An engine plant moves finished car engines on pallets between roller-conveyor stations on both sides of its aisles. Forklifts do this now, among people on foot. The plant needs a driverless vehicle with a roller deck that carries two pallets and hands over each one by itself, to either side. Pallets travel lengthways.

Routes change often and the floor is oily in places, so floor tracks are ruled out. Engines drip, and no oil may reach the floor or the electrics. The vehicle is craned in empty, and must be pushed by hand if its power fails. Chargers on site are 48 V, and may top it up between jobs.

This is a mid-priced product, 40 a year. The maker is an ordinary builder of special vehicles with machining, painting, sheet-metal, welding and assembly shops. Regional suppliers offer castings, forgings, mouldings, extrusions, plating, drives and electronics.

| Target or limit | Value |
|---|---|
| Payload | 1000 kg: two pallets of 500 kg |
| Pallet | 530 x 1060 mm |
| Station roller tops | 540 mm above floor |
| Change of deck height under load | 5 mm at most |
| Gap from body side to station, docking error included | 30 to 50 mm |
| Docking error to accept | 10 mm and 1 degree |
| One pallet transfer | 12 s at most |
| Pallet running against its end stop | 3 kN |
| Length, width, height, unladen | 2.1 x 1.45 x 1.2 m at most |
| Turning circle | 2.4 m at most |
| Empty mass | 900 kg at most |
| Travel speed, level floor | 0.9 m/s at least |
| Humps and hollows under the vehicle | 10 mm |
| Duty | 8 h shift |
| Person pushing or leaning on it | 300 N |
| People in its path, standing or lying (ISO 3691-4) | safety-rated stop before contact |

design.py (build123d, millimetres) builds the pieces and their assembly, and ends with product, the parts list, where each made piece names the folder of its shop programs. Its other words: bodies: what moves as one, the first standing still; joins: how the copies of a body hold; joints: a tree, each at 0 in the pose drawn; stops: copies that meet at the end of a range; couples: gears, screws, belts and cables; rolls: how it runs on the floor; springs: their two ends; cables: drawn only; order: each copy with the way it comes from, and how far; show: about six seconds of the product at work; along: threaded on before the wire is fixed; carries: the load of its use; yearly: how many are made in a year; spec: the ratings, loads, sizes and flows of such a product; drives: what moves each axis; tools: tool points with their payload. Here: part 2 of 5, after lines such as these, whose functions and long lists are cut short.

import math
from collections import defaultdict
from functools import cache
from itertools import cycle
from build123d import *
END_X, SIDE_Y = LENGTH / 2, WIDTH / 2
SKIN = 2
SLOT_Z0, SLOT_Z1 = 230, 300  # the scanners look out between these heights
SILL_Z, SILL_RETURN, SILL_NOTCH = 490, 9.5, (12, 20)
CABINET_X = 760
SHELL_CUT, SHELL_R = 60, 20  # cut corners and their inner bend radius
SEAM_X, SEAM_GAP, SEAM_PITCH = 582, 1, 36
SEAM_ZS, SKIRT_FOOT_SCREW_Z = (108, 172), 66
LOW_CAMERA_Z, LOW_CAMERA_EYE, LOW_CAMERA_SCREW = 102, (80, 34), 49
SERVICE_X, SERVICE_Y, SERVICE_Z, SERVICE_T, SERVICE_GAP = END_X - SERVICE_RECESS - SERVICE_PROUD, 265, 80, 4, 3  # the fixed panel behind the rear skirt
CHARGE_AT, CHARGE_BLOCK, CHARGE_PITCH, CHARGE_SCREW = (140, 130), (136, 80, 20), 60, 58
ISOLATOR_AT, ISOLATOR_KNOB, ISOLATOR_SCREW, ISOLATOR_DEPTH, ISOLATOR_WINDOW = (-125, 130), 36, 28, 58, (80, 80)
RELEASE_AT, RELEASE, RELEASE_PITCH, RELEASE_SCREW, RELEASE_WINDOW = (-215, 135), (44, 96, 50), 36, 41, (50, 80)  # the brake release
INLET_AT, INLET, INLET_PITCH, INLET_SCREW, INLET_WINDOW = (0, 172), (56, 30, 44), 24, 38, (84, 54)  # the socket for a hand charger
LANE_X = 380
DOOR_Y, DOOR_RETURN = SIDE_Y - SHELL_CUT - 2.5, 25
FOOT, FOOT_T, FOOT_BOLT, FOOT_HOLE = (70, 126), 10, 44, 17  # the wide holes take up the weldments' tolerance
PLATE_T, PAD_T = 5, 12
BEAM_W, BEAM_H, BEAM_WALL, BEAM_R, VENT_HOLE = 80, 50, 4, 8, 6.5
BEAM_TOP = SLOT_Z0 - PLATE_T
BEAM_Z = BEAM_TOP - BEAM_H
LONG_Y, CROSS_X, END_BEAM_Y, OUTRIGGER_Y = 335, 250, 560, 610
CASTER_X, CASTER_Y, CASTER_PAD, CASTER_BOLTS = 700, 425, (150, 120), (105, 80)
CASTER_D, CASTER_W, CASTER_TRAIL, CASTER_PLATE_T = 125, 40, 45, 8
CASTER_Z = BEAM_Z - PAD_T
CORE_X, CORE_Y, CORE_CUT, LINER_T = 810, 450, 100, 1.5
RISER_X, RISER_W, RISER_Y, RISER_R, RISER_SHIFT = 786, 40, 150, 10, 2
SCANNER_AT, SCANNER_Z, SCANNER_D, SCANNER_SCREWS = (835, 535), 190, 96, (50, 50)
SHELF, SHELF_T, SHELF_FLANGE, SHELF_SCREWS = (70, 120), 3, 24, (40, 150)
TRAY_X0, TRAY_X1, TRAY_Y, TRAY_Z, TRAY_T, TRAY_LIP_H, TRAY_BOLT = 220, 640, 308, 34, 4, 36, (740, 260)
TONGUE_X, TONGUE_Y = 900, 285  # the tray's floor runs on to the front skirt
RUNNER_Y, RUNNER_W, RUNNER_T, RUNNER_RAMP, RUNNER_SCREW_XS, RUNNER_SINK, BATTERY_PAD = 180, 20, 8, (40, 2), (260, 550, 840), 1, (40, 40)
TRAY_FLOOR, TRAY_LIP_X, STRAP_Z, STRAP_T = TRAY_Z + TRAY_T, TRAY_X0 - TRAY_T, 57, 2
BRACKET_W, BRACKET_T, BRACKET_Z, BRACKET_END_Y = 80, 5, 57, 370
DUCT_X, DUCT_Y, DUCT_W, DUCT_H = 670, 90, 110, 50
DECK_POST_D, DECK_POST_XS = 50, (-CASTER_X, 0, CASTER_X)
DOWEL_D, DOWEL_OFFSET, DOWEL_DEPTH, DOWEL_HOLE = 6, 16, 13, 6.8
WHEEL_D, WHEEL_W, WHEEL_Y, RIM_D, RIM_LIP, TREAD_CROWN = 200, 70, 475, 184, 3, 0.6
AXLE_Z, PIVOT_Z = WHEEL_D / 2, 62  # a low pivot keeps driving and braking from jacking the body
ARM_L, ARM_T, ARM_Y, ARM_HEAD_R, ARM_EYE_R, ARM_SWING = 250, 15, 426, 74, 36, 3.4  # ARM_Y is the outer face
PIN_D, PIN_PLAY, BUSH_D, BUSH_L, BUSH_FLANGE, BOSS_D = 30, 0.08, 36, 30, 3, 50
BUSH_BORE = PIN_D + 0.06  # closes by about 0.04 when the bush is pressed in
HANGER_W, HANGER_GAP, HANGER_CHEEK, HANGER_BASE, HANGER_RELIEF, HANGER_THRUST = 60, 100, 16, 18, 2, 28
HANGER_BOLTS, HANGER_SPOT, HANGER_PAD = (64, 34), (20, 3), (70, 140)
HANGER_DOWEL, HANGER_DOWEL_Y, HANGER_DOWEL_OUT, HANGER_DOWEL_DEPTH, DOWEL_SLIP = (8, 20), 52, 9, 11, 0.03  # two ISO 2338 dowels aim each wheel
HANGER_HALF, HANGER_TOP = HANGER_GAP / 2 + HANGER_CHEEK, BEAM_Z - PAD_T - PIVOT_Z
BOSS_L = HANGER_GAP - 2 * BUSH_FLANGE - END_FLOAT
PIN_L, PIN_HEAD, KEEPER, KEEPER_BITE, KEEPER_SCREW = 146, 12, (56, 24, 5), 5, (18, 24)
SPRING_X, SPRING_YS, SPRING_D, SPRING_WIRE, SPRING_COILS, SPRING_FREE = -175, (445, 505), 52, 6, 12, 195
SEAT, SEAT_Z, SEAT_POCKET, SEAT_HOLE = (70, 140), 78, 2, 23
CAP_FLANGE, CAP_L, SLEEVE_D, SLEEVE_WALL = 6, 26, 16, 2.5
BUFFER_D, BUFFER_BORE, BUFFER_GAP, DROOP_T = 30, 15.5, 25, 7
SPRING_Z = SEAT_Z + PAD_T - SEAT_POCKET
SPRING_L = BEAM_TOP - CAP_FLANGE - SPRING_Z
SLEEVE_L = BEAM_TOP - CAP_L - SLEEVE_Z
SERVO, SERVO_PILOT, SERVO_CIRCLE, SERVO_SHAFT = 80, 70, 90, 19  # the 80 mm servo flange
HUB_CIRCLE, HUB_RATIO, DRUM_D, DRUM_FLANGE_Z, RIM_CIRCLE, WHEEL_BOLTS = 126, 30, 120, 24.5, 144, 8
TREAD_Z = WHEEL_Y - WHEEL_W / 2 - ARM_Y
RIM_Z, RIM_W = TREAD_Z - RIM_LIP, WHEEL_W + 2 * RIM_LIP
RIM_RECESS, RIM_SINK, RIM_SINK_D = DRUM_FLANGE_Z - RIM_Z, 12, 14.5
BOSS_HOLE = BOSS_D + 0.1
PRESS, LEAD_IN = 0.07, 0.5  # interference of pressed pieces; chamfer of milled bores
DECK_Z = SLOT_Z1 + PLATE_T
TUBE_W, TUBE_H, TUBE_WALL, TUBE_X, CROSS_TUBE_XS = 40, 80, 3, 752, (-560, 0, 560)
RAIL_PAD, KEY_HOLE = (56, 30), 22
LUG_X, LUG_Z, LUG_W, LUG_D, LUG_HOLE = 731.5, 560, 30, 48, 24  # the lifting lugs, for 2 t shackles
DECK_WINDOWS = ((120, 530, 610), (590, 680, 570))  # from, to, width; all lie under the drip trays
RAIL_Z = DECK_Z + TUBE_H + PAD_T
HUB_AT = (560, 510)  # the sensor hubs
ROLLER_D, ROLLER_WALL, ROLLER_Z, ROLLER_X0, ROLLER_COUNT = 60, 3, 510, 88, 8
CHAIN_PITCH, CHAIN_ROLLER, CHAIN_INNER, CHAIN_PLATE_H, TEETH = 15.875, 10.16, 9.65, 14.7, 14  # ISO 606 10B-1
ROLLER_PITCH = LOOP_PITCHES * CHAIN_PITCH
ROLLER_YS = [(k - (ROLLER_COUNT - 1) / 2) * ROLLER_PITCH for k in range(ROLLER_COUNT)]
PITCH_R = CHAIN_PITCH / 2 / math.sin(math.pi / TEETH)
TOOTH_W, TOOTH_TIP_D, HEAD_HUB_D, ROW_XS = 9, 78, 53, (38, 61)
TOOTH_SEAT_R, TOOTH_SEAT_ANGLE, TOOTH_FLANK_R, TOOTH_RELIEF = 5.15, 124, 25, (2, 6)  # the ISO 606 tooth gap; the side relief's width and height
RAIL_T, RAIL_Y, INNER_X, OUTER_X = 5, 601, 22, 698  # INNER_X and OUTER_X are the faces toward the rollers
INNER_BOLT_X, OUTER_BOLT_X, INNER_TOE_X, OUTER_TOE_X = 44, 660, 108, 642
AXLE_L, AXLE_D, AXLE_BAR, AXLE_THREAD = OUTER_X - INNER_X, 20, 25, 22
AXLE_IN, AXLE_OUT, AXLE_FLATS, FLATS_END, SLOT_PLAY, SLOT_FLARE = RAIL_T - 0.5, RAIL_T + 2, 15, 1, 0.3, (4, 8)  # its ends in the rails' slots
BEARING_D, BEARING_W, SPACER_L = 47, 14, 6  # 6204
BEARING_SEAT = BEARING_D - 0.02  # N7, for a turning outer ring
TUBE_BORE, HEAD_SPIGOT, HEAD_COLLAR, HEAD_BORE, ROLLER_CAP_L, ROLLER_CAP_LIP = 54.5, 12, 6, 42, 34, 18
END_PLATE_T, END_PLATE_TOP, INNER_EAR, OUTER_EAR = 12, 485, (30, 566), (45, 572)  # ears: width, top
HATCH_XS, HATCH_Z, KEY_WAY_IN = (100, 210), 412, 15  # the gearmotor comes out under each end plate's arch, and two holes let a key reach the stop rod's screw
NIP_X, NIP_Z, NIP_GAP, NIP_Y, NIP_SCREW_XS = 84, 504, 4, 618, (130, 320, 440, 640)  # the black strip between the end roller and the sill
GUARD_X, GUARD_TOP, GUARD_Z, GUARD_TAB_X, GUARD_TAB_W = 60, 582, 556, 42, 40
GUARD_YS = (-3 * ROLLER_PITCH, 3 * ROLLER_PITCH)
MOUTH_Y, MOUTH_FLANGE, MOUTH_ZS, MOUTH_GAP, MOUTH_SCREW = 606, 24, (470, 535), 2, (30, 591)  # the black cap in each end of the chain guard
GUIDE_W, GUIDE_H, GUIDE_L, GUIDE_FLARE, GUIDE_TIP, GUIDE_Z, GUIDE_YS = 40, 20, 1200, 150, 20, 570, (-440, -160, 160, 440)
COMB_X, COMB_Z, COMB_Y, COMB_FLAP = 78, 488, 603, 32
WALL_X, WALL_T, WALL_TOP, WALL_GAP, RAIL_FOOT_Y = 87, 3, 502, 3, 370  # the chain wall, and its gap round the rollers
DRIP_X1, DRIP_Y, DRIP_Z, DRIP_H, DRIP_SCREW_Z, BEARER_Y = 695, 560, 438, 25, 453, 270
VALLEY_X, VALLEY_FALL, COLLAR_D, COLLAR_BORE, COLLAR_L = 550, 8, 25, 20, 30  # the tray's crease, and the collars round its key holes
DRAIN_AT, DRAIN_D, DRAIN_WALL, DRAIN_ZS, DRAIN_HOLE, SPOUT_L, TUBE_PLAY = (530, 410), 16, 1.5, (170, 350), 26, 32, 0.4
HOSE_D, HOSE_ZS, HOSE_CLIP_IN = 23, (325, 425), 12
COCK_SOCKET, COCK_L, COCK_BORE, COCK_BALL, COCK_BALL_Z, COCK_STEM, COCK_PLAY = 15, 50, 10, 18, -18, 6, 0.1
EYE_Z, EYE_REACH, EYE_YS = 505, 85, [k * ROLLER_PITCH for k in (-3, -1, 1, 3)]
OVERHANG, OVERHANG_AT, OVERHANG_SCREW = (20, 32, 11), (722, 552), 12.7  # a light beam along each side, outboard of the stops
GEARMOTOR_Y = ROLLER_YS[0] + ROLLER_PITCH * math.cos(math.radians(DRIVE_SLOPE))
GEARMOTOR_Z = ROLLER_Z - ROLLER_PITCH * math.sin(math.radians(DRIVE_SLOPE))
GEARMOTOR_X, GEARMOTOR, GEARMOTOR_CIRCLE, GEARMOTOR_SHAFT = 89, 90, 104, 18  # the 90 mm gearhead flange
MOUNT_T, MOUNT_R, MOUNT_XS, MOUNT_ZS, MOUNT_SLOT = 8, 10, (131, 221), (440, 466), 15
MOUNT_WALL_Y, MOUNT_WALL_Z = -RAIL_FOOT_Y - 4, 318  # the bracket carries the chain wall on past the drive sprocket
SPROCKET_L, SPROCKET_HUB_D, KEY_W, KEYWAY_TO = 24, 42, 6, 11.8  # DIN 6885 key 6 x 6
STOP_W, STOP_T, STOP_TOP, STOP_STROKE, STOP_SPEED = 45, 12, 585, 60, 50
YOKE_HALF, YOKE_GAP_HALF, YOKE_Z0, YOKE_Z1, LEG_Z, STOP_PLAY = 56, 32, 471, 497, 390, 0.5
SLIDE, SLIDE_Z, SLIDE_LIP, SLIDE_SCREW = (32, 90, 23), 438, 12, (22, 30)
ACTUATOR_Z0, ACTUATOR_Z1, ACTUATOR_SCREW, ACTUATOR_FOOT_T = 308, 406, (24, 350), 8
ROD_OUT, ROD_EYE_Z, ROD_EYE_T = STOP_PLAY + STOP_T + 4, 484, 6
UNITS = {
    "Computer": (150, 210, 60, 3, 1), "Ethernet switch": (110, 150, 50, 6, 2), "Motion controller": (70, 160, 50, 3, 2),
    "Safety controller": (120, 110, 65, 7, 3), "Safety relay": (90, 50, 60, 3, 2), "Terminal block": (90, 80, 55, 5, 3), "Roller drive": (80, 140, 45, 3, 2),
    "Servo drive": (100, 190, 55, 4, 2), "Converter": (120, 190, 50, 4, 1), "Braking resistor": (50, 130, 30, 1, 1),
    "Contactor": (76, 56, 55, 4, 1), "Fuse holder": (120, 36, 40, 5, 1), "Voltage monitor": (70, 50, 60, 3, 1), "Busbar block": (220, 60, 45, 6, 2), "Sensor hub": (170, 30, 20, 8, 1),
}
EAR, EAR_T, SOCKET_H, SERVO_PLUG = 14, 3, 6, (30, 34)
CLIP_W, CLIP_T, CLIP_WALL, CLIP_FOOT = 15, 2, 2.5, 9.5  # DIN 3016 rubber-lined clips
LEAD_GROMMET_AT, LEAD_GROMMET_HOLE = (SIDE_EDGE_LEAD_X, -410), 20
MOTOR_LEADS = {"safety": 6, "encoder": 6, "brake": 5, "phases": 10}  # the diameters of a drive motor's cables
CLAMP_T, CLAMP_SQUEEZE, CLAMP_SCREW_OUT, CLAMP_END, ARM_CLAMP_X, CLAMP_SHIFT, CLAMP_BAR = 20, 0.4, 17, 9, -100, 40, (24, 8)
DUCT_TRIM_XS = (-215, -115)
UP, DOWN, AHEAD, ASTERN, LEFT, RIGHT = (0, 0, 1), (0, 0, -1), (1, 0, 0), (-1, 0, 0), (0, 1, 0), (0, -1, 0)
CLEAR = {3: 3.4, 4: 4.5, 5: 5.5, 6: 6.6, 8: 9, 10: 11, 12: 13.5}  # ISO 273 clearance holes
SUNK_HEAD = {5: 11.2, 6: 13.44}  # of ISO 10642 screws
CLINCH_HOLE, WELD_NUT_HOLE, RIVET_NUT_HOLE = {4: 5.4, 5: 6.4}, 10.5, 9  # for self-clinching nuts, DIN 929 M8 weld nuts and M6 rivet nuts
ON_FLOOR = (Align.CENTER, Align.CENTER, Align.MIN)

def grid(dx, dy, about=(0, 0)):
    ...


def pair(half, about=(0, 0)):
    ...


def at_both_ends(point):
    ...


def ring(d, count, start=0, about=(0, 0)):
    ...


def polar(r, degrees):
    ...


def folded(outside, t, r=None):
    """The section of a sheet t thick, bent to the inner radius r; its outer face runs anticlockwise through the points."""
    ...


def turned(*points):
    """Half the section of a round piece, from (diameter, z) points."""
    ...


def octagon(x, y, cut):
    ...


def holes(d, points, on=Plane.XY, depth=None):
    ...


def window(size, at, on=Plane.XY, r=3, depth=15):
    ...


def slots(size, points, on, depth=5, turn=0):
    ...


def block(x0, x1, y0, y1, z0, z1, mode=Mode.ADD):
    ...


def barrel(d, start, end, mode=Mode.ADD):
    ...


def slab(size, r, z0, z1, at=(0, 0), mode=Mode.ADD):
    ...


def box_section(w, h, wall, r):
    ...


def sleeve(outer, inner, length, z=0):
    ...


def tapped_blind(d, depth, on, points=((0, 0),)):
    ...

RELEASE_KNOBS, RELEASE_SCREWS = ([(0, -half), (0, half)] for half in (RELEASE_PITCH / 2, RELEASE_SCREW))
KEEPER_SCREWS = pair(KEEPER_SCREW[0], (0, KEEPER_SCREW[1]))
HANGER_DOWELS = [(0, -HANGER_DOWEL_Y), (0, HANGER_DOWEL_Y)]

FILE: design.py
def hanger_outline(stock=0):
    """The clevis seen across its pin, with `stock` on the top, the two thrust faces and the keeper's face."""
    thrust, relief, under = HANGER_GAP / 2 - stock, HANGER_GAP / 2 + HANGER_RELIEF, HANGER_TOP - HANGER_BASE
    inside = [(thrust, -HANGER_W / 2), (thrust, HANGER_THRUST - stock), (relief, HANGER_THRUST + HANGER_RELIEF), (relief, under)]
    with BuildSketch() as outline:
        Polygon((HANGER_HALF + stock, -HANGER_W / 2), (HANGER_HALF + stock, HANGER_TOP + stock), (-HANGER_HALF, HANGER_TOP + stock), (-HANGER_HALF, -HANGER_W / 2),
                *[(-x, y) for x, y in inside], *inside[::-1], align=None)
        fillet(outline.vertices().group_by(Axis.Y)[-2], 6)
    return outline.sketch


@cache
def make_arm_hanger():
    """A clevis in one piece, dowelled and bolted under an outrigger; the pin runs along x, through the origin."""
    keeper_face, spot_faces = Plane.YZ.offset(HANGER_HALF), Plane.XZ.offset(HANGER_BASE - HANGER_TOP)
    with BuildPart() as p:
        extrude(hanger_outline(), amount=HANGER_W / 2, both=True)
        holes(PIN_D, [(0, 0)], Plane.YZ)
        chamfer(p.edges(Select.LAST).filter_by(GeomType.CIRCLE).sort_by(Axis.X)[-1], LEAD_IN)
        holes(6, [(y, z) for z, y in KEEPER_SCREWS], keeper_face, HANGER_CHEEK)
        holes(CLEAR[10], grid(*HANGER_BOLTS), spot_faces, HANGER_BASE)
        holes(HANGER_SPOT[0], grid(*HANGER_BOLTS), spot_faces, HANGER_SPOT[1])
        d = HANGER_DOWEL[0] + DOWEL_SLIP
        with BuildPart(mode=Mode.PRIVATE) as reamed:
            revolve(turned((0, 0), (0, -HANGER_DOWEL_DEPTH - 0.3 * d), (d, -HANGER_DOWEL_DEPTH), (d, -LEAD_IN), (d + 2 * LEAD_IN, 0)), Axis.Z)
        with Locations(Plane.ZX.offset(HANGER_TOP)), Locations(*HANGER_DOWELS):
            add(reamed.part, mode=Mode.SUBTRACT)
    return p.part


@cache
def make_hanger_pad():
    """Both pads are faced, tapped and reamed in one set-up of the welded frame, so that the two wheels run parallel."""
    with BuildPart() as p:
        slab(HANGER_PAD, 6, 0, PAD_T)
        holes(10, grid(*HANGER_BOLTS[::-1]))
        holes(HANGER_DOWEL[0], HANGER_DOWELS)
    return p.part


TRAY_BOLTS = [(TRAY_BOLT[0], s * TRAY_BOLT[1]) for s in (-1, 1)]
RUNNER_SCREWS = [(x, s * RUNNER_Y) for s in (-1, 1) for x in RUNNER_SCREW_XS]
CARGO_X0 = TRAY_X0 + 6


@cache
def make_tray():
    with BuildPart() as p:
        extrude(Plane.YZ.offset(TRAY_X0 + 2 * TRAY_T) * folded([(-TRAY_Y, BEAM_Z), (-TRAY_Y, TRAY_Z), (TRAY_Y, TRAY_Z), (TRAY_Y, BEAM_Z)], TRAY_T), amount=TRAY_X1 - TRAY_X0 - 2 * TRAY_T)
        lip = folded([(TRAY_LIP_X, TRAY_Z + TRAY_LIP_H), (TRAY_LIP_X, TRAY_Z), (TRAY_X0 + 2 * TRAY_T, TRAY_Z)], TRAY_T)
        extrude(Plane.XZ * lip, amount=TRAY_BOLT[1], both=True)
        slab((2 * (TONGUE_X - TRAY_X1), 2 * TONGUE_Y), 15, TRAY_Z, TRAY_FLOOR, (TRAY_X1, 0))
        holes(CLEAR[8], TRAY_BOLTS)
        holes(5, RUNNER_SCREWS)
        holes(4, [(0, STRAP_Z)], Plane.YZ)
    return p.part


@cache
def make_battery_runner():
    """x is the product's, and y is up from the tray's floor; the battery rides up its nose."""
    nose = TONGUE_X - 2
    with BuildPart() as p:
        with BuildSketch():
            Polygon((CARGO_X0, 0), (nose, 0), (nose, RUNNER_RAMP[1]), (nose - RUNNER_RAMP[0], RUNNER_T), (CARGO_X0, RUNNER_T), align=None)
        extrude(amount=RUNNER_W / 2, both=True)
        with Locations(Plane.ZX.offset(RUNNER_T)), Locations(*[(0, x) for x in RUNNER_SCREW_XS]):
            CounterSinkHole(CLEAR[5] / 2, SUNK_HEAD[5] / 2 + RUNNER_SINK, counter_sink_angle=90)
    return p.part


@cache
def make_battery_pad():
    with BuildPart() as p:
        slab(BATTERY_PAD, 6, 0, RUNNER_T)
        Hole(4)
    return p.part


@cache
def make_service_panel():
    """Drawn at the front; it carries all that has heavy leads, so that the skirt comes off without them."""
    face = Plane.YZ.offset(SERVICE_X)
    on_release = lambda points: [Vector(RELEASE_AT) + Vector(point) for point in points]
    with BuildPart() as p:
        extrude(Plane.XZ * folded([(SERVICE_X, SERVICE_Z), (SERVICE_X, BEAM_TOP), (SERVICE_X - 40, BEAM_TOP)], SERVICE_T), amount=SERVICE_Y, both=True)
        window((2 * LOW_CAMERA_SCREW + 26, 2 * (LOW_CAMERA_Z + 30 - SERVICE_Z)), (0, SERVICE_Z), face, 8)
        holes(21, pair(CHARGE_PITCH / 2, CHARGE_AT), face, 5)
        holes(ISOLATOR_KNOB + 1, [ISOLATOR_AT], face, 5)
        holes(23, on_release(RELEASE_KNOBS), face, 5)
        window([v + 1 for v in INLET[:2]], INLET_AT, face, 4)
        holes(CLEAR[5], pair(CHARGE_SCREW, CHARGE_AT) + pair(ISOLATOR_SCREW, ISOLATOR_AT) + pair(INLET_SCREW, INLET_AT) + on_release(RELEASE_SCREWS), face, 5)
    return p.part


@cache
def make_antistatic_strap():
    """Hangs from its eyelet, at the origin, along -y to the floor."""
    with BuildPart() as p:
        slab((25, STRAP_Z + 10), 4, 0, STRAP_T, (0, (10 - STRAP_Z) / 2))
        Hole(CLEAR[4] / 2)
    return p.part


SHELF_BRIM_Z = BEAM_TOP - SCANNER_Z - SHELF_T


@cache
def make_scanner_shelf():
    """Screwed under the base plate, so that the scanner comes out downward."""
    half, brim = SHELF[1] / 2, SHELF_BRIM_Z
    with BuildPart() as p:
        hat = folded([(-half - SHELF_FLANGE, brim), (-half, brim), (-half, -SHELF_T), (half, -SHELF_T), (half, brim), (half + SHELF_FLANGE, brim)], SHELF_T)
        extrude(Plane.YZ * hat, amount=SHELF[0] / 2, both=True)
        holes(CLEAR[5], grid(*SCANNER_SCREWS) + grid(*SHELF_SCREWS))
    return p.part


BRACKET_SCREWS = [at for z in SEAM_ZS for at in pair(SEAM_PITCH / 2, (0, z))]


@cache
def make_skirt_bracket():
    """Its face toward the skirt is y = 0."""
    with BuildPart() as p:
        extrude(Plane.YZ * folded([(40, BEAM_TOP), (0, BEAM_TOP), (0, BRACKET_Z)], BRACKET_T), amount=BRACKET_W / 2, both=True)
        holes(WELD_NUT_HOLE, BRACKET_SCREWS, Plane.XZ)
        holes(5, [(0, SKIRT_FOOT_SCREW_Z)], Plane.XZ)
    return p.part


@cache
def make_slot_liner():
    """One long side and one end of the slot's black core."""
    corners = octagon(CORE_X, CORE_Y, CORE_CUT)
    line = [(CORE_CUT - CORE_X + 1, -CORE_Y), *corners[:3], (CORE_X - CORE_CUT + 1, CORE_Y - 1)]
    with BuildPart() as p:
        extrude(folded(line, LINER_T, 2), amount=SLOT_Z1 - SLOT_Z0 - 2)
    return p.part


@cache
def make_cable_duct():
    half = DUCT_W / 2
    with BuildPart() as p:
        extrude(Plane.YZ * folded([(-half, DUCT_H), (-half, 0), (half, 0), (half, DUCT_H)], LINER_T), amount=DUCT_X, both=True)
    return p.part


@cache
def make_duct_trim():
    """Grips the top of a duct's wall, which is z = 0, where the motors' cables cross it."""
    with BuildPart() as p:
        with BuildSketch(Plane.YZ):
            with Locations((0, -3)):
                RectangleRounded(7, 12, 3)
            Rectangle(LINER_T, 10, align=(Align.CENTER, Align.MAX), mode=Mode.SUBTRACT)
        extrude(amount=DUCT_TRIM_XS[1] - DUCT_TRIM_XS[0])
    return p.part


@cache
def make_lead_grommet():
    """The base plate's underside is z = 0."""
    hole, barb, lip = LEAD_GROMMET_HOLE, LEAD_GROMMET_HOLE + 3, LEAD_GROMMET_HOLE + 6
    with BuildPart() as p:
        revolve(turned((11, -3), (hole - 1, -3), (barb, 0), (hole, 0), (hole, PLATE_T), (lip, PLATE_T), (lip, PLATE_T + 3), (11, PLATE_T + 3)), Axis.Z)
    return p.part


def clip_eye(d):
    """Where a clip holds its leads: how far beside its screw, and how far off the sheet."""
    return CLIP_FOOT + d / 2 + CLIP_WALL, d / 2 + CLIP_WALL


@cache
def make_cable_clip(d):
    x, z = clip_eye(d)
    with BuildPart() as p:
        Cylinder(CLIP_W / 2, CLIP_T, align=ON_FLOOR)
        block(0, x - d / 4, -CLIP_W / 2, CLIP_W / 2, 0, CLIP_T)
        barrel(d + 2 * CLIP_WALL, (x, -CLIP_W / 2, z), (x, CLIP_W / 2, z))
        holes(d, [(x, z)], Plane.XZ)
        holes(CLEAR[6], [(0, 0)])
    return p.part


@cache
def make_deck_post():
    h = SLOT_Z1 - SLOT_Z0
    with BuildPart() as p:
        revolve(turned((0, -4), (19, -4), (20, -3.5), (20, 0), (DECK_POST_D, 0), (DECK_POST_D, h - 1), (DECK_POST_D - 2, h), (0, h)), Axis.Z)
        tapped_blind(12, 22, Plane.XY.offset(h))
        revolve(Pos(DOWEL_OFFSET, 0) * turned((0, h), (DOWEL_D, h), (DOWEL_D, h - DOWEL_DEPTH), (0, h - DOWEL_DEPTH - 0.3 * DOWEL_D)), Axis((DOWEL_OFFSET, 0, 0), UP), mode=Mode.SUBTRACT)
    return p.part


@cache
def make_spring_cap():
    """Hangs under the base plate, whose underside is z = 0."""
    pilot = SPRING_D - 2 * SPRING_WIRE - 2
    with BuildPart() as p:
        revolve(turned((10, 4), (SLEEVE_D - 1, 4), (SLEEVE_D, 3.5), (SLEEVE_D, 0), (SPRING_D + 2, 0), (SPRING_D + 2, -CAP_FLANGE), (pilot, -CAP_FLANGE), (pilot, 1 - CAP_L), (pilot - 2, -CAP_L), (10, -CAP_L)), Axis.Z)
    return p.part


# ================================================================ Casters; the origin is on the swivel, at the mounting face
CASTER_AXLE = (-CASTER_TRAIL, 0, CASTER_D / 2 - CASTER_Z)


@cache
def make_caster_plate():
    with BuildPart() as p:
        slab((135, 110), 10, -CASTER_PLATE_T, 0)
        revolve(turned((0, -CASTER_PLATE_T), (100, -CASTER_PLATE_T), (100, -20), (30, -20), (30, -27), (44, -27), (44, -32), (0, -32)), Axis.Z)
        holes(CLEAR[12], grid(*CASTER_BOLTS))
    return p.part


@cache
def make_caster_fork():
    x, _, z = CASTER_AXLE
    with BuildPart() as p:
        barrel(104, (0, 0, -35), (0, 0, -20.05))
        revolve(turned((0, -20), (30.1, -20), (30.1, -26.95), (44.5, -26.95), (44.5, -35), (0, -35)), Axis.Z, mode=Mode.SUBTRACT)
        for y in (-53, 45):
            with BuildSketch(Plane.XZ.offset(-y)):
                Polygon((-34, -30), (x - 20, z), (x + 17, z - 10), (22, -30), align=None)
                with Locations((x, z)):
                    Circle(20.5)
            extrude(amount=-8)
        for d, y0, y1 in ((20, -58, 58), (30, -2.3, 2.3), (30, 42.7, 57), (30, -57, -42.7)):
            barrel(d, (x, y0, z), (x, y1, z))
    return p.part


@cache
def make_caster_wheel():
    h = CASTER_W / 2
    with BuildPart() as p:
        revolve(turned((20.1, -h), (50, -h), (54, 4 - h), (92, 4 - h), (96, -h), (CASTER_D, -h), (CASTER_D, h), (96, h), (92, h - 4), (54, h - 4), (50, h), (20.1, h)), Axis.Z)
        fillet(p.edges().filter_by(GeomType.CIRCLE).group_by(SortBy.RADIUS)[-1], 4)
    return p.part


# ================================================================ Suspension
SERVO_BOLTS = ring(SERVO_CIRCLE, 4, 45)
HUB_BOLTS = ring(HUB_CIRCLE, WHEEL_BOLTS, 180 / WHEEL_BOLTS)
RIM_BOLTS = ring(RIM_CIRCLE, WHEEL_BOLTS)
ARM_EYE = (ARM_L, PIVOT_Z - AXLE_Z)


@cache
def make_arm_plate():
    """The origin is on the wheel's axle; the pivot lies ahead and below, and the tail carries the spring seat."""
    tail, top = SPRING_X - SEAT[0] / 2 + 10, SEAT_Z - AXLE_Z
    heading, spread = math.degrees(math.atan2(ARM_EYE[1], ARM_L)), math.degrees(math.acos((ARM_HEAD_R - ARM_EYE_R) / math.hypot(*ARM_EYE)))
    flank = lambda s: [polar(ARM_HEAD_R, heading + s * spread), Vector(ARM_EYE) + polar(ARM_EYE_R, heading + s * spread)]
    with BuildPart() as p:
        with BuildSketch():
            Circle(ARM_HEAD_R)
            with Locations(ARM_EYE):
                Circle(ARM_EYE_R)
            Polygon(*flank(-1), *flank(1)[::-1], align=None)
            Polygon((tail, top), (tail, top - 22), (-25, -66), (-25, 50), (SPRING_X + SEAT[0] / 2 + 15, top), align=None)
        extrude(amount=ARM_T)
        Hole(SERVO_PILOT / 2)
        chamfer(p.edges(Select.LAST).filter_by(GeomType.CIRCLE), LEAD_IN)
        holes(BOSS_HOLE, [ARM_EYE])
        holes(6, SERVO_BOLTS)
        holes(CLEAR[8], HUB_BOLTS)
    return p.part


@cache
def make_pivot_boss():
    h = BOSS_L / 2
    with BuildPart() as p:
        revolve(turned((BUSH_D + 1, -h), (BOSS_D - 2, -h), (BOSS_D, 1 - h), (BOSS_D, h - 1), (BOSS_D - 2, h), (BUSH_D + 1, h), (BUSH_D, h - 0.5), (BUSH_D, 0.5 - h)), Axis.Z)
        barrel(6, (BOSS_D / 2, 0, 0), (0, 0, 0), Mode.SUBTRACT)  # grease fills the room between the bushes
    return p.part


@cache
def make_grease_nipple():
    with BuildPart() as p:
        with BuildSketch():
            RegularPolygon(3.5, 6, major_radius=False)
        extrude(amount=3)
        revolve(turned((0, -6), (6, -6), (6, 3), (4.5, 5), (6.5, 7.5), (4.5, 10), (0, 10)), Axis.Z)
        Hole(1)
    return p.part


SEAT_Y = WHEEL_Y - 5
SEAT_POCKETS = [(0, y - SEAT_Y) for y in SPRING_YS]


@cache
def make_spring_seat():
    with BuildPart() as p:
        slab(SEAT, 8, 0, PAD_T)
        holes(SEAT_HOLE, SEAT_POCKETS)
        holes(SPRING_D + 2, SEAT_POCKETS, Plane.XY.offset(PAD_T), SEAT_POCKET)
    return p.part


@cache
def make_pivot_bush():
    """The flange stands on z = 0."""
    bore, seat = BUSH_BORE, BUSH_D + PRESS
    with BuildPart() as p:
        revolve(turned((bore, -BUSH_L), (seat - 1, -BUSH_L), (seat, 1 - BUSH_L), (seat, 0), (44, 0), (44, BUSH_FLANGE), (bore + 1, BUSH_FLANGE), (bore, BUSH_FLANGE - 0.5)), Axis.Z)
    return p.part


@cache
def make_pivot_pin():
    """z = 0 is the hanger's outer face, where the keeper's slot begins."""
    d, tip = PIN_D - PIN_PLAY / 2, PIN_HEAD - PIN_L
    with BuildPart() as p:
        revolve(turned((0, tip), (d - 2, tip), (d, tip + 2), (d, PIN_HEAD - 1), (d - 2, PIN_HEAD), (0, PIN_HEAD)), Axis.Z)
        block(-PIN_D, PIN_D, PIN_D / 2 - KEEPER_BITE, PIN_D, -0.5, KEEPER[2] + 0.5, Mode.SUBTRACT)
    return p.part


@cache
def make_keeper_plate():
    with BuildPart() as p:
        slab(KEEPER[:2], 3, 0, KEEPER[2], (0, PIN_D / 2 - KEEPER_BITE + 0.2 + KEEPER[1] / 2))
        holes(CLEAR[6], KEEPER_SCREWS)
    return p.part


@cache
def make_suspension_spring():
    return sleeve(SPRING_D, SPRING_D - 2 * SPRING_WIRE, SPRING_L)


@cache
def make_spring_sleeve():
    return sleeve(SLEEVE_D, SLEEVE_D - 2 * SLEEVE_WALL, SLEEVE_L)


@cache
def make_bump_stop():
    return sleeve(BUFFER_D, BUFFER_BORE, BEAM_TOP - CAP_L - SPRING_Z - BUFFER_GAP)


@cache
def make_droop_stop():
    return sleeve(BUFFER_D, BUFFER_BORE, DROOP_T)


# ================================================================ Drive wheel; z = 0 is the arm's outer face, +z is outboard
@cache
def make_wheel_rim():
    """It stands proud of the tread at both sides, where the mould centres it."""
    z0, z1, bore = RIM_Z, RIM_Z + RIM_W, DRUM_D + 0.1
    with BuildPart() as p:
        revolve(turned((162, z0), (RIM_D, z0), (RIM_D, z1), (bore + 2, z1), (bore, z1 - 1), (bore, DRUM_FLANGE_Z + 1), (bore + 2, DRUM_FLANGE_Z), (162, DRUM_FLANGE_Z)), Axis.Z)
        holes(CLEAR[8], RIM_BOLTS)
        holes(RIM_SINK_D, RIM_BOLTS, Plane.XY.offset(z1), RIM_SINK)
    return p.part


@cache
def make_wheel_tread():
    with BuildPart() as p:
        z0, z1, shoulder = TREAD_Z, TREAD_Z + WHEEL_W, WHEEL_D - 2 * TREAD_CROWN
        revolve(turned((RIM_D, z0), (shoulder, z0), (WHEEL_D, (z0 + z1) / 2), (shoulder, z1), (RIM_D, z1)), Axis.Z)
        fillet(p.edges().filter_by(GeomType.CIRCLE).group_by(SortBy.RADIUS)[1], 2.5)
    return p.part


HUB_BEARING_ZS = (22, 60)


@cache
def make_hub_carrier():
    with BuildPart() as p:
        revolve(turned((32.1, -6), (SERVO_PILOT - 0.04, -6), (SERVO_PILOT - 0.04, 0), (144, 0), (144, 11), (86, 11), (86, 22), (80, 22), (80, 70), (24, 70), (24, 32.1), (32.1, 32.1)), Axis.Z)
        holes(8, HUB_BOLTS, depth=11)
    return p.part


@cache
def make_hub_drum():
    with BuildPart() as p:
        revolve(turned((100, 12.5), (160, 12.5), (160, DRUM_FLANGE_Z), (DRUM_D, DRUM_FLANGE_Z), (DRUM_D, 84), (DRUM_D - 4, 86), (0, 86), (0, 81), (96, 81), (96, 70), (100, 70), (100, 60), (96, 60), (96, 32), (100, 32)), Axis.Z)
        holes(8, RIM_BOLTS, Plane.XY.offset(DRUM_FLANGE_Z), 12)
    return p.part


@cache
def make_hub_sun():
    with BuildPart() as p:
        revolve(turned((SERVO_SHAFT + 0.02, -2), (32, -2), (32, 32), (16, 32), (16, 70.1), (30, 70.1), (30, 80), (0, 80), (0, 22), (SERVO_SHAFT + 0.02, 22)), Axis.Z)
        block(0, 12.3, -KEY_W / 2, KEY_W / 2, -2, 22, Mode.SUBTRACT)
    return p.part


@cache
def make_hub_bearing_inner():
    return sleeve(89.9, 80, 10)


@cache
def make_hub_bearing_outer():
    return sleeve(100, 90, 10)


@cache
def make_hub_seal():
    return sleeve(100, 84.4, 7, 13)


MOTOR_Z = [-ARM_T - d for d in (0, 10, 130, 170, 205)]  # flange face, flange back, stator housing, brake, encoder
MOTOR_PLUG_X, MOTOR_PLUG_ZS = 58, {"phases": MOTOR_Z[2] + 16, "brake": MOTOR_Z[3] + 16, "encoder": MOTOR_Z[3] - 9, "safety": MOTOR_Z[3] - 25}
CLAMP_SCREWS = [MOTOR_PLUG_ZS["safety"] - CLAMP_SCREW_OUT, MOTOR_PLUG_ZS["phases"] + CLAMP_SCREW_OUT]
BEAM_CLAMP_SCREWS = [s * (ARM_Y - CLAMP_SHIFT + z) for s in (-1, 1) for z in CLAMP_SCREWS]


@cache
def make_drive_motor():
    face, back, end = MOTOR_Z[:3]
    with BuildPart() as p:
        slab((SERVO, SERVO), 8, back, face)
        with BuildSketch(Plane.XY.offset(end)):
            Rectangle(SERVO, SERVO)
            with Locations(*grid(SERVO, SERVO)):
                Circle(18.5, mode=Mode.SUBTRACT)
        extrude(amount=back - end)
        barrel(SERVO_PILOT - 0.04, (0, 0, face), (0, 0, face + 3))
        barrel(24, (-30, 0, MOTOR_PLUG_ZS["phases"]), (-MOTOR_PLUG_X, 0, MOTOR_PLUG_ZS["phases"]))
        barrel(68, (0, 0, end + 12), (0, 0, back - 4), Mode.SUBTRACT)
        holes(20.1, [(0, 0)])
        holes(CLEAR[6], SERVO_BOLTS)
    return p.part


@cache
def make_drive_stator():
    return sleeve(68, 41, 84, MOTOR_Z[2] + 22)


@cache
def make_drive_rotor():
    face, back, end, brake, _ = MOTOR_Z
    with BuildPart() as p:
        revolve(turned((0, face + 35), (SERVO_SHAFT, face + 35), (SERVO_SHAFT, face + 4), (20, face + 4), (20, back - 4.1), (26, back - 4.1), (26, end + 102), (40, end + 102), (40, end + 26), (26, end + 26),
                       (26, end + 12.1), (20, end + 12.1), (20, end - 5), (56, end - 5), (56, end - 10), (14, end - 10), (14, brake - 8), (36, brake - 8), (36, brake - 10), (0, brake - 10)), Axis.Z)
        block(0, 12, -KEY_W / 2, KEY_W / 2, face + 10, face + 33)
    return p.part


@cache
def make_drive_brake():
    end, brake = MOTOR_Z[2:4]
    with BuildPart() as p:
        revolve(turned((58, end), (74, end), (74, brake), (15, brake), (15, end - 10.3), (58, end - 10.3)), Axis.Z)
        barrel(15, (-30, 0, MOTOR_PLUG_ZS["brake"]), (-MOTOR_PLUG_X, 0, MOTOR_PLUG_ZS["brake"]))
    return p.part


@cache
def make_drive_encoder():
    brake, last = MOTOR_Z[3:]
    with BuildPart() as p:
        revolve(turned((40, brake), (66, brake), (66, last + 3), (60, last), (0, last), (0, brake - 12), (40, brake - 12)), Axis.Z)
        for lead in ("encoder", "safety"):  # one plug for the servo drive, one for the safety controller
            barrel(15, (-30, 0, MOTOR_PLUG_ZS[lead]), (-MOTOR_PLUG_X, 0, MOTOR_PLUG_ZS[lead]))
    return p.part


@cache
def make_cable_clamp():
    """One half of the block that grips a motor's four cables; x runs along the wheel's axle, and the halves meet at y = 0."""
    with BuildPart() as p:
        block(CLAMP_SCREWS[0] - CLAMP_END, CLAMP_SCREWS[1] + CLAMP_END, -CLAMP_T, 0, -CLAMP_T / 2, CLAMP_T / 2)
        for lead, d in MOTOR_LEADS.items():
            holes(d - CLAMP_SQUEEZE, [(MOTOR_PLUG_ZS[lead], 0)])
        holes(CLEAR[5], [(x, 0) for x in CLAMP_SCREWS], Plane.XZ)
    return p.part


@cache
def make_clamp_bar():
    """Stands out from an arm's inner face beside the motor, and carries the clamp that moves with it."""
    w, t = CLAMP_BAR
    with BuildPart() as p:
        block(CLAMP_SCREWS[0] - CLAMP_END, -ARM_T, -w / 2, w / 2, -t, 0)
        holes(5, [(x, 0) for x in CLAMP_SCREWS])
    return p.part


# ================================================================ Deck frame
DECK_BOLTS = [(x, s * LONG_Y) for s in (-1, 1) for x in DECK_POST_XS]
DOWELS = [(s * CASTER_X, s * (LONG_Y + DOWEL_OFFSET)) for s in (-1, 1)]
HUB_CENTRES = grid(2 * HUB_AT[0], 2 * HUB_AT[1])


def ear_holes(name):
    """A boxed unit's two fixing holes, about its middle."""
    reach = (UNITS[name][1] + EAR) / 2
    return [(0, -reach), (0, reach)]


@cache
def make_deck_plate():
    with BuildPart() as p:
        with BuildSketch():
            Polygon(*octagon(END_X - DOOR_RETURN - 3, SIDE_Y - 4, SHELL_CUT - DOOR_RETURN + 2), align=None)
        extrude(amount=PLATE_T)
        for s in (-1, 1):
            for x0, x1, width in DECK_WINDOWS:
                window((x1 - x0, width), (s * (x0 + x1) / 2, 0), r=20)
            window((RISER_W, 2 * RISER_Y), (s * RISER_X, 0), r=RISER_R)
        holes(CLEAR[12], DECK_BOLTS)
        holes(DOWEL_HOLE, DOWELS)
        holes(DRAIN_HOLE, at_both_ends(DRAIN_AT))
        holes(4, [(x + u, y + v) for x, y in HUB_CENTRES for u, v in ear_holes("Sensor hub")])
    return p.part

@cache
def make_long_tube():
    """Lies along z about its middle, upright side along y. The upper holes let a key reach the bolts."""
    with BuildPart() as p:
        extrude(box_section(TUBE_W, TUBE_H, TUBE_WALL, 2 * TUBE_WALL), amount=TUBE_X, both=True)
        holes(CLEAR[12], [(0, x) for x in DECK_POST_XS], Plane.XZ.offset(TUBE_H / 2), 5)
        holes(KEY_HOLE, [(0, x) for x in DECK_POST_XS], Plane.XZ.offset(-TUBE_H / 2), 5)
    return p.part


@cache
def make_cross_tube():
    with BuildPart() as p:
        extrude(box_section(TUBE_W, TUBE_H, TUBE_WALL, 2 * TUBE_WALL), amount=LONG_Y - TUBE_W / 2, both=True)
        holes(VENT_HOLE, [(0, 0)], Plane.XZ.offset(-TUBE_H / 2), 5)
    return p.part


@cache
def make_rail_pad():
    with BuildPart() as p:
        slab(RAIL_PAD, 6, 0, PAD_T)
        Hole(5)
    return p.part


@cache
def make_lifting_lug():
    """Its eye, about the origin, stands a little below the rails' tops and looks along the slot between lane and cabinet."""
    with BuildPart() as p:
        with BuildSketch() as outline:
            Circle(LUG_D / 2)
            Rectangle(LUG_W, LUG_Z - DECK_Z, align=(Align.CENTER, Align.MAX))
            fillet(outline.vertices().group_by(Axis.Y)[1], LUG_W)
        extrude(amount=PAD_T / 2, both=True)
        Hole(LUG_HOLE / 2)
    return p.part


FOOT_X = CABINET_X + SKIN + FOOT[0] / 2


@cache
def make_cabinet_pad():
    with BuildPart() as p:
        slab((FOOT[0] - 16, FOOT[1]), 6, 0, PAD_T)
        holes(10, [(0, -FOOT_BOLT), (0, FOOT_BOLT)])
    return p.part


# ================================================================ Lane frame; drawn for the front lane
AXLE_ENDS = [(y, ROLLER_Z) for y in ROLLER_YS]
GUIDE_SCREWS = [(y, GUIDE_Z) for y in GUIDE_YS]
RAIL_WINDOWS = [(y, RAIL_Z + 48) for y in (-240, 0, 240)]
INNER_BOLTS, OUTER_BOLTS = ([(x, s * LONG_Y) for s in (-1, 1)] for x in (INNER_BOLT_X, OUTER_BOLT_X))
DRIP_X0, DRIP_SCREWS = WALL_X + WALL_T, pair(ROLLER_PITCH, (0, DRIP_SCREW_Z))


def axle_slots(width, top, face):
    """The rollers drop into these through flared mouths, and rest on their round floors."""
    half, rise = (width + SLOT_PLAY) / 2, top - ROLLER_Z
    flank = [(half, SLOT_PLAY / 2), (half, rise - SLOT_FLARE[1]), (half + SLOT_FLARE[0], rise)]
    with BuildSketch() as slot:
        with Locations((0, SLOT_PLAY / 2)):
            Circle((AXLE_D + SLOT_PLAY) / 2)
        Rectangle(2 * half, 2 * AXLE_D, mode=Mode.INTERSECT)
        Polygon(*flank, *[(-y, z) for y, z in flank[::-1]], align=None)
    for centre in AXLE_ENDS:
        extrude(face * Pos(*centre) * slot.sketch, amount=RAIL_T + 1, both=True, mode=Mode.SUBTRACT)


@cache
def make_inner_rail():
    web, top, toe = INNER_X - RAIL_T, GUARD_TOP - SKIN, INNER_TOE_X
    face = Plane.YZ.offset(INNER_X)
    with BuildPart() as p:
        extrude(Plane.XZ * folded([(GUARD_TAB_X + 12, top), (web, top), (web, RAIL_Z), (toe, RAIL_Z)], RAIL_T), amount=RAIL_Y, both=True)
        # Of the top flange two tabs stay, between the sprockets; the foot ends short of the gearmotor's chain.
        with BuildSketch(Plane.XY.offset(top - 3 * RAIL_T)):
            Rectangle(200, 2 * RAIL_Y)
            with Locations(*[(0, y) for y in GUARD_YS]):
                Rectangle(200, GUARD_TAB_W, mode=Mode.SUBTRACT)
        extrude(amount=20, mode=Mode.SUBTRACT)
        for s in (-1, 1):
            block(0, toe, s * RAIL_FOOT_Y, s * RAIL_Y, RAIL_Z, RAIL_Z + 3 * RAIL_T, Mode.SUBTRACT)
        axle_slots(AXLE_FLATS, top - 3 * RAIL_T, face)
        for at in RAIL_WINDOWS:
            window((180, 50), at, face, 20, 6)
        holes(CLEAR[10], INNER_BOLTS, Plane.XY.offset(RAIL_Z), 6)
        holes(5, [(GUARD_TAB_X, y) for y in GUARD_YS], Plane.XY.offset(top), 6)
    return p.part


@cache
def make_outer_rail():
    web, top, face = OUTER_X + RAIL_T, GUIDE_Z + GUIDE_H / 2, Plane.YZ.offset(OUTER_X)
    with BuildPart() as p:
        extrude(Plane.XZ * folded([(OUTER_TOE_X, RAIL_Z), (web, RAIL_Z), (web, top)], RAIL_T), amount=RAIL_Y, both=True)
        axle_slots(AXLE_D, top, face)
        holes(18.5, [(y, EYE_Z) for y in EYE_YS], face, 6)
        holes(5, GUIDE_SCREWS, face, 6)
        for at in RAIL_WINDOWS:
            window((180, 50), at, face, 20, 6)
        holes(CLEAR[10], OUTER_BOLTS, Plane.XY.offset(RAIL_Z), 6)
    return p.part


SLIDE_X = YOKE_HALF - SLIDE_LIP  # a slide's inner edge, from the lane's middle
SLIDE_SCREWS = grid(2 * (SLIDE_X + SLIDE_SCREW[0]), 2 * SLIDE_SCREW[1], (0, SLIDE_Z))
ACTUATOR_SCREWS = pair(ACTUATOR_SCREW[0], (0, ACTUATOR_SCREW[1]))
MOUNT_SCREWS = [(x, z) for x in MOUNT_XS for z in MOUNT_ZS]
OVERHANG_SCREWS = [(0, -OVERHANG_SCREW), (0, OVERHANG_SCREW)]
EAR_X, INNER_EAR_X = OUTER_X + 39, INNER_X - RAIL_T - 2
NIP_THREAD = 12


@cache
def make_lane_end_plate():
    """x and y are the product's x and z. The ears close the rails' ends, and the tongue carries the stop; gearmotor and actuator are screwed from outside."""
    x0, x1, tongue, low = INNER_EAR_X, EAR_X, SLIDE_X + SLIDE[0] + 4, ACTUATOR_SCREW[1] - 15
    arch = [(HATCH_XS[0], RAIL_Z), (HATCH_XS[0], HATCH_Z), (HATCH_XS[1], HATCH_Z), (HATCH_XS[1], RAIL_Z)]
    with BuildPart() as p:
        with BuildSketch() as outline:
            Polygon((x0, RAIL_Z), *arch, (LANE_X - tongue - 20, RAIL_Z), (LANE_X - tongue + 15, low), (LANE_X + tongue - 15, low), (LANE_X + tongue + 20, RAIL_Z), (x1, RAIL_Z), (x1, OUTER_EAR[1]), (x1 - OUTER_EAR[0], OUTER_EAR[1]),
                    (x1 - OUTER_EAR[0], NIP_Z), (NIP_X, NIP_Z), (NIP_X, END_PLATE_TOP), (x0 + INNER_EAR[0], END_PLATE_TOP), (x0 + INNER_EAR[0], INNER_EAR[1]), (x0, INNER_EAR[1]), align=None)
            fillet(outline.vertices().filter_by(lambda v: abs(v.Y - NIP_Z) > 1), 4)
        extrude(amount=END_PLATE_T)
        holes(6, [(LANE_X + u, z) for u, z in SLIDE_SCREWS])
        holes(CLEAR[5], [(LANE_X + u, z) for u, z in ACTUATOR_SCREWS])
        holes(KEY_WAY_IN, [(LANE_X, ROD_EYE_Z), (LANE_X, ROD_EYE_Z - STOP_STROKE)])
        slots((MOUNT_SLOT, CLEAR[8]), MOUNT_SCREWS, Plane.XY, END_PLATE_T, 90)
        holes(3, [Vector(OVERHANG_AT) + Vector(at) for at in OVERHANG_SCREWS])
        tapped_blind(5, NIP_THREAD, Plane.ZX.offset(NIP_Z), [(END_PLATE_T / 2, x) for x in NIP_SCREW_XS])
    return p.part


def nip_guard(s):
    """Lies on an end plate and closes the gap to the end roller; the stop's blade fills its notch."""
    edge, top, x1 = ROLLER_YS[-1] + ROLLER_D / 2 + NIP_GAP, NIP_Z + SKIN, EAR_X - OUTER_EAR[0] - 1
    with BuildPart() as p:
        extrude(Plane.YZ.offset(NIP_X) * folded([(NIP_Y, SILL_Z + SKIN), (NIP_Y, top), (edge, top)], SKIN), amount=x1 - NIP_X)
        block(LANE_X - STOP_W / 2 - 2, LANE_X + STOP_W / 2 + 2, edge, RAIL_Y + 1, NIP_Z, top, Mode.SUBTRACT)
        holes(CLEAR[5], [(x, RAIL_Y + END_PLATE_T / 2) for x in NIP_SCREW_XS])
        if s < 0:
            mirror(about=Plane.XZ, mode=Mode.REPLACE)
    return p.part


@cache
def make_left_nip_guard():
    return nip_guard(1)


@cache
def make_right_nip_guard():
    return nip_guard(-1)


@cache
def make_overhang_eye():
    """z = 0 is the end plate's outer face; it looks along -x."""
    with BuildPart() as p:
        slab(OVERHANG[:2], 2, 0, OVERHANG[2])
        holes(8, [(0, OVERHANG[2] / 2)], Plane.YZ.offset(-OVERHANG[0] / 2), 1)
        holes(CLEAR[3], OVERHANG_SCREWS)
    return p.part


@cache
def make_chain_guard():
    with BuildPart() as p:
        extrude(Plane.XZ * folded([(GUARD_X, GUARD_Z), (GUARD_X, GUARD_TOP), (-GUARD_X, GUARD_TOP), (-GUARD_X, GUARD_Z)], SKIN), amount=RAIL_Y + END_PLATE_T, both=True)
        holes(CLEAR[5], [at for y in GUARD_YS for at in pair(GUARD_TAB_X, (0, y))] + grid(2 * MOUTH_SCREW[0], 2 * MOUTH_SCREW[1]))
        holes(CLINCH_HOLE[5], GUIDE_SCREWS, Plane.YZ)
    return p.part


MOUTH_SCREWS = pair(MOUTH_SCREW[0], (0, MOUTH_SCREW[1]))


@cache
def make_guard_cap():
    """Shuts one end of the chain guard. Its three tongues fill the gaps beside the end plates' ears, and the outer two overlap the finger guards."""
    top, half, ear = GUARD_TOP - SKIN, GUARD_X - 2 * SKIN, (INNER_EAR_X - MOUTH_GAP, INNER_EAR_X + INNER_EAR[0] + MOUTH_GAP)
    with BuildPart() as p:
        extrude(Plane.YZ * folded([(MOUTH_Y, MOUTH_ZS[0]), (MOUTH_Y, top), (MOUTH_Y - MOUTH_FLANGE, top)], SKIN), amount=half, both=True)
        for s in (-1, 1):
            block(s * ear[0], s * ear[1], RAIL_Y, MOUTH_Y, MOUTH_ZS[0], INNER_EAR[1] + MOUTH_GAP, Mode.SUBTRACT)
            block(s * ear[1], s * half, RAIL_Y, MOUTH_Y, *MOUTH_ZS, Mode.SUBTRACT)
        holes(CLINCH_HOLE[5], MOUTH_SCREWS, Plane.XY.offset(top), SKIN)
    return p.part


@cache
def make_finger_guard():
    """Is clamped between the inner guide and the chain guard, and walls the chains off from the lane; its slots drop over the sprockets' hubs."""
    face, top, middle, slot = COMB_X + SKIN, GUARD_Z - 2 * SKIN, (GUARD_X + COMB_X) / 2, HEAD_HUB_D + 4
    with BuildPart() as p:
        wall = folded([(face - COMB_FLAP, -COMB_Y), (face, -COMB_Y), (face, COMB_Y), (face - COMB_FLAP, COMB_Y)], SKIN)
        extrude(Plane.XY.offset(COMB_Z) * wall, amount=top - COMB_Z)
        shoulder = folded([(face, top), (face, GUARD_Z + SKIN), (middle, GUARD_Z + SKIN)], SKIN)
        upstand = folded([(GUARD_X, GUARD_TOP - 2 * SKIN), (GUARD_X, GUARD_Z), (middle, GUARD_Z)], SKIN)
        for section in (shoulder, upstand):
            extrude(Plane.XZ * section, amount=COMB_Y - 3 * SKIN, both=True)
        with BuildSketch(Plane.YZ.offset(COMB_X - SKIN)):
            with Locations(*[(y, COMB_Z) for y in ROLLER_YS]):
                SlotCenterToCenter(2 * (ROLLER_Z - COMB_Z), slot, rotation=90)
        extrude(amount=3 * SKIN, mode=Mode.SUBTRACT)
        holes(CLEAR[5], GUIDE_SCREWS, Plane.YZ)
    return p.part


@cache
def make_chain_wall():
    """Stands on the inner rail's foot, and shuts the finger guard's slots from below."""
    with BuildPart() as p:
        with BuildSketch(Plane.YZ.offset(WALL_X)):
            Polygon((-RAIL_FOOT_Y, RAIL_Z + RAIL_T), (RAIL_Y, RAIL_Z + RAIL_T), (RAIL_Y, WALL_TOP), (-RAIL_FOOT_Y, WALL_TOP), align=None)
            with Locations(*AXLE_ENDS):
                Circle(ROLLER_D / 2 + WALL_GAP, mode=Mode.SUBTRACT)
        extrude(amount=WALL_T)
        holes(CLINCH_HOLE[5], DRIP_SCREWS, Plane.YZ)
    return p.part


VALLEY = (VALLEY_X, DRIP_Z - VALLEY_FALL)
DRIP_SECTION = [(DRIP_X0, DRIP_Z + DRIP_H), (DRIP_X0, DRIP_Z), VALLEY, (DRIP_X1, DRIP_Z), (DRIP_X1, DRIP_Z + DRIP_H)]


def tray_floor(x, y=0):
    """The plane of the drip tray's underside, at a point of it."""
    slope = VALLEY_FALL / ((DRIP_X0 if x < VALLEY_X else DRIP_X1) - VALLEY_X)
    return Plane((x, y, VALLEY[1] + slope * (x - VALLEY_X)), x_dir=(1, 0, slope), z_dir=(-slope, 0, 1))


@cache
def make_tray_bearer():
    """Stands on edge across both rails' feet; x and y are the product's x and z."""
    x1, foot = OUTER_X - RAIL_T, RAIL_Z + RAIL_T
    with BuildPart() as p:
        with BuildSketch():
            Polygon((DRIP_X0, foot), (x1, foot), (x1, tray_floor(x1).origin.Z), VALLEY, (DRIP_X0, DRIP_Z), align=None)
        extrude(amount=WALL_T / 2, both=True)
    return p.part


@cache
def make_drip_tray():
    """Lies under the whole pallet and both its edges, and keeps the engines' oil out of the base. Its floor falls to a crease beside the spout."""
    with BuildPart() as p:
        extrude(Plane.XZ * folded(DRIP_SECTION, LINER_T), amount=DRIP_Y, both=True)
        holes(DRAIN_D + TUBE_PLAY, [(0, 0)], tray_floor(*DRAIN_AT))
        for centre in OUTER_BOLTS:
            holes(COLLAR_D + TUBE_PLAY, [(0, 0)], tray_floor(*centre))
        holes(CLEAR[5], DRIP_SCREWS, Plane.YZ.offset(DRIP_X0), 5)
    return p.part


@cache
def make_drip_tray_end():
    """Is welded oil-tight across an end of the tray; x and y are the product's x and z."""
    with BuildPart() as p:
        with BuildSketch() as outline:
            Polygon(*DRIP_SECTION, align=None)
            fillet(outline.vertices().group_by(Axis.Y)[1], 2 * LINER_T)
        extrude(amount=LINER_T / 2, both=True)
    return p.part


@cache
def make_tray_collar():
    """Lets a key reach one of the lane's bolts, and keeps the oil back up to the tray's rim, which is z = 0."""
    return sleeve(COLLAR_D, COLLAR_BORE, COLLAR_L, -COLLAR_L)


@cache
def make_tray_plug():
    """The collar's top is z = 0."""
    with BuildPart() as p:
        revolve(turned((0, -8), (COLLAR_BORE - 2, -8), (COLLAR_BORE, -6), (COLLAR_BORE, 0), (COLLAR_D + 2, 0), (COLLAR_D + 2, 2), (0, 2)), Axis.Z)
    return p.part


@cache
def make_drain_spout():
    return sleeve(DRAIN_D, DRAIN_D - 2 * DRAIN_WALL, SPOUT_L, -SPOUT_L)


@cache
def make_drain_pipe():
    """Is welded into the base plate, and stands up through the deck."""
    return sleeve(DRAIN_D, DRAIN_D - 2 * DRAIN_WALL, DRAIN_ZS[1] - DRAIN_ZS[0])


@cache
def make_drain_hose():
    return sleeve(HOSE_D, DRAIN_D, HOSE_ZS[1] - HOSE_ZS[0])


@cache
def make_hose_clip():
    """About its own mid-height; its screw looks along +y."""
    x = HOSE_D / 2 + 4.5
    with BuildPart() as p:
        add(sleeve(HOSE_D + 1.6, HOSE_D, 9, -4.5))
        barrel(8.4, (x, -8, 0), (x, 8, 0))
        barrel(7, (x, 8, 0), (x, 14, 0))
    return p.part


@cache
def make_drain_cock():
    """The pipe's end is z = 0; the stem's boss looks along +y."""
    with BuildPart() as p:
        revolve(turned((DRAIN_D, COCK_SOCKET), (27, COCK_SOCKET), (27, -2), (24, -2), (24, -34), (16, -36), (16, -COCK_L), (COCK_BORE, -COCK_L), (COCK_BORE, 0), (DRAIN_D, 0)), Axis.Z)
        barrel(12, (0, 9, COCK_BALL_Z), (0, 19, COCK_BALL_Z))
        with Locations((0, 0, COCK_BALL_Z)):
            Sphere((COCK_BALL + COCK_PLAY) / 2, mode=Mode.SUBTRACT)
        barrel(COCK_STEM + COCK_PLAY, (0, 0, COCK_BALL_Z), (0, 20, COCK_BALL_Z), Mode.SUBTRACT)
    return p.part


@cache
def make_cock_ball():
    """The ball, its stem along +z and the handle; bore and handle lie along x."""
    with BuildPart() as p:
        Sphere(COCK_BALL / 2)
        Cylinder(COCK_STEM / 2, 20, align=ON_FLOOR)
        block(-20, 20, -4, 4, 20, 30)
        barrel(COCK_BORE, (-COCK_BALL, 0, 0), (COCK_BALL, 0, 0), Mode.SUBTRACT)
    return p.part


@cache
def make_pallet_guide():
    """Its back is x = 0, and it lies about its own mid-height."""
    end = GUIDE_L / 2
    with BuildPart() as p:
        with BuildSketch():
            Polygon((0, -end), (GUIDE_TIP, -end), (GUIDE_W, GUIDE_FLARE - end), (GUIDE_W, end - GUIDE_FLARE), (GUIDE_TIP, end), (0, end), align=None)
        extrude(amount=GUIDE_H / 2, both=True)
        with Locations(Plane.YZ.offset(GUIDE_W)), Locations(*[(y, 0) for y in GUIDE_YS]):
            CounterSinkHole(CLEAR[5] / 2, SUNK_HEAD[5] / 2, counter_sink_angle=90)
    return p.part


GEARMOTOR_BOLTS = ring(GEARMOTOR_CIRCLE, 4, 45)


@cache
def make_gearmotor_bracket():
    """Slides up and down on its bolts, in the end plate's slots, to set the chain."""
    x0, top, low, root = GEARMOTOR_X - MOUNT_T, MOUNT_ZS[1] + 15, HATCH_Z + 3, 3 * MOUNT_T - RAIL_Y
    scallop = ROLLER_D / 2 + WALL_GAP + (MOUNT_SLOT - CLEAR[8]) / 2
    with BuildPart() as p:
        extrude(Plane.XY.offset(low) * folded([(x0, root), (x0, -RAIL_Y), (MOUNT_XS[1] + 18, -RAIL_Y)], MOUNT_T, MOUNT_R), amount=top - low)
        with BuildSketch(Plane.YZ.offset(x0)) as wall:
            Polygon((root, low), (root + 30, MOUNT_WALL_Z), (MOUNT_WALL_Y, MOUNT_WALL_Z), (MOUNT_WALL_Y, WALL_TOP), (ROLLER_YS[0], WALL_TOP), (ROLLER_YS[0], top), (root, top), align=None)
            fillet(wall.vertices().group_by(Axis.Y)[0], 8)
            with Locations(*AXLE_ENDS[:2]):
                Circle(scallop, mode=Mode.SUBTRACT)
        extrude(amount=MOUNT_T)
        holes(40.5, [(GEARMOTOR_Y, GEARMOTOR_Z)], Plane.YZ)
        holes(CLEAR[8], [(GEARMOTOR_Y + u, GEARMOTOR_Z + v) for u, v in GEARMOTOR_BOLTS], Plane.YZ)
        holes(8, MOUNT_SCREWS, Plane.XZ.offset(RAIL_Y), MOUNT_T)
    return p.part


# ================================================================ Rollers; z = 0 is the inner rail's face, +z is outboard
ROW_ZS = [x - INNER_X for x in ROW_XS]
TUBE_Z0, TUBE_Z1 = ROLLER_X0 - INNER_X, AXLE_L - SPACER_L - ROLLER_CAP_LIP
TOOTH_STEP = 360 / TEETH


def tooth_gap(out=0):
    """One flank of the gap on +x, `out` clear of the metal: where the roller's seat meets the flank, and where the flank has passed the tip circle."""
    seat, lean, beyond = polar(PITCH_R, 0), 180 - TOOTH_SEAT_ANGLE / 2, TOOTH_TIP_D / 2 + 0.5
    centre = seat + polar(TOOTH_SEAT_R + TOOTH_FLANK_R, lean)
    swing = math.degrees(math.acos((TOOTH_FLANK_R ** 2 + centre.length ** 2 - beyond ** 2) / (2 * TOOTH_FLANK_R * centre.length)))
    return seat + polar(TOOTH_SEAT_R - out, lean), centre - centre.normalized().rotate(Axis.Z, swing) * (TOOTH_FLANK_R + out)


@cache
def tooth_gaps():
    foot, tip = tooth_gap()
    flip = lambda v: Vector(v.X, -v.Y)
    with BuildSketch() as gap:
        with BuildLine():
            RadiusArc(flip(tip), flip(foot), -TOOTH_FLANK_R)
            ThreePointArc(flip(foot), (PITCH_R - TOOTH_SEAT_R, 0), foot)
            RadiusArc(foot, tip, -TOOTH_FLANK_R)
            Polyline(tip, (TOOTH_TIP_D, 0), flip(tip))
        make_face()
    with BuildSketch() as gaps:
        with PolarLocations(0, TEETH):
            add(gap.sketch)
    return gaps.sketch


def tooth_row(z):
    """The (diameter, z) points of a row of teeth about z, whose side relief leads the links on."""
    (w, h), z0, z1 = TOOTH_RELIEF, z - TOOTH_W / 2, z + TOOTH_W / 2
    return [(TOOTH_TIP_D - 2 * h, z0), (TOOTH_TIP_D, z0 + w), (TOOTH_TIP_D, z1 - w), (TOOTH_TIP_D - 2 * h, z1)]


@cache
def make_sprocket_head():
    z0, seat, end, spigot = SPACER_L, SPACER_L + BEARING_W, TUBE_Z0 + HEAD_SPIGOT, TUBE_BORE - 0.1
    rows = [point for z in ROW_ZS for point in ((HEAD_HUB_D, z - TOOTH_W / 2), *tooth_row(z), (HEAD_HUB_D, z + TOOTH_W / 2))]
    with BuildPart() as p:
        revolve(turned((BEARING_D + 1, z0), (HEAD_HUB_D, z0), *rows, (HEAD_HUB_D, TUBE_Z0 - HEAD_COLLAR), (ROLLER_D, TUBE_Z0 - HEAD_COLLAR), (ROLLER_D, TUBE_Z0), (spigot, TUBE_Z0), (spigot, end - 1), (spigot - 2, end),
                       (HEAD_BORE, end), (HEAD_BORE, seat), (BEARING_SEAT, seat), (BEARING_SEAT, z0 + 0.5)), Axis.Z)
        extrude(tooth_gaps(), amount=TUBE_Z0 - HEAD_COLLAR, dir=UP, mode=Mode.SUBTRACT)
    return p.part
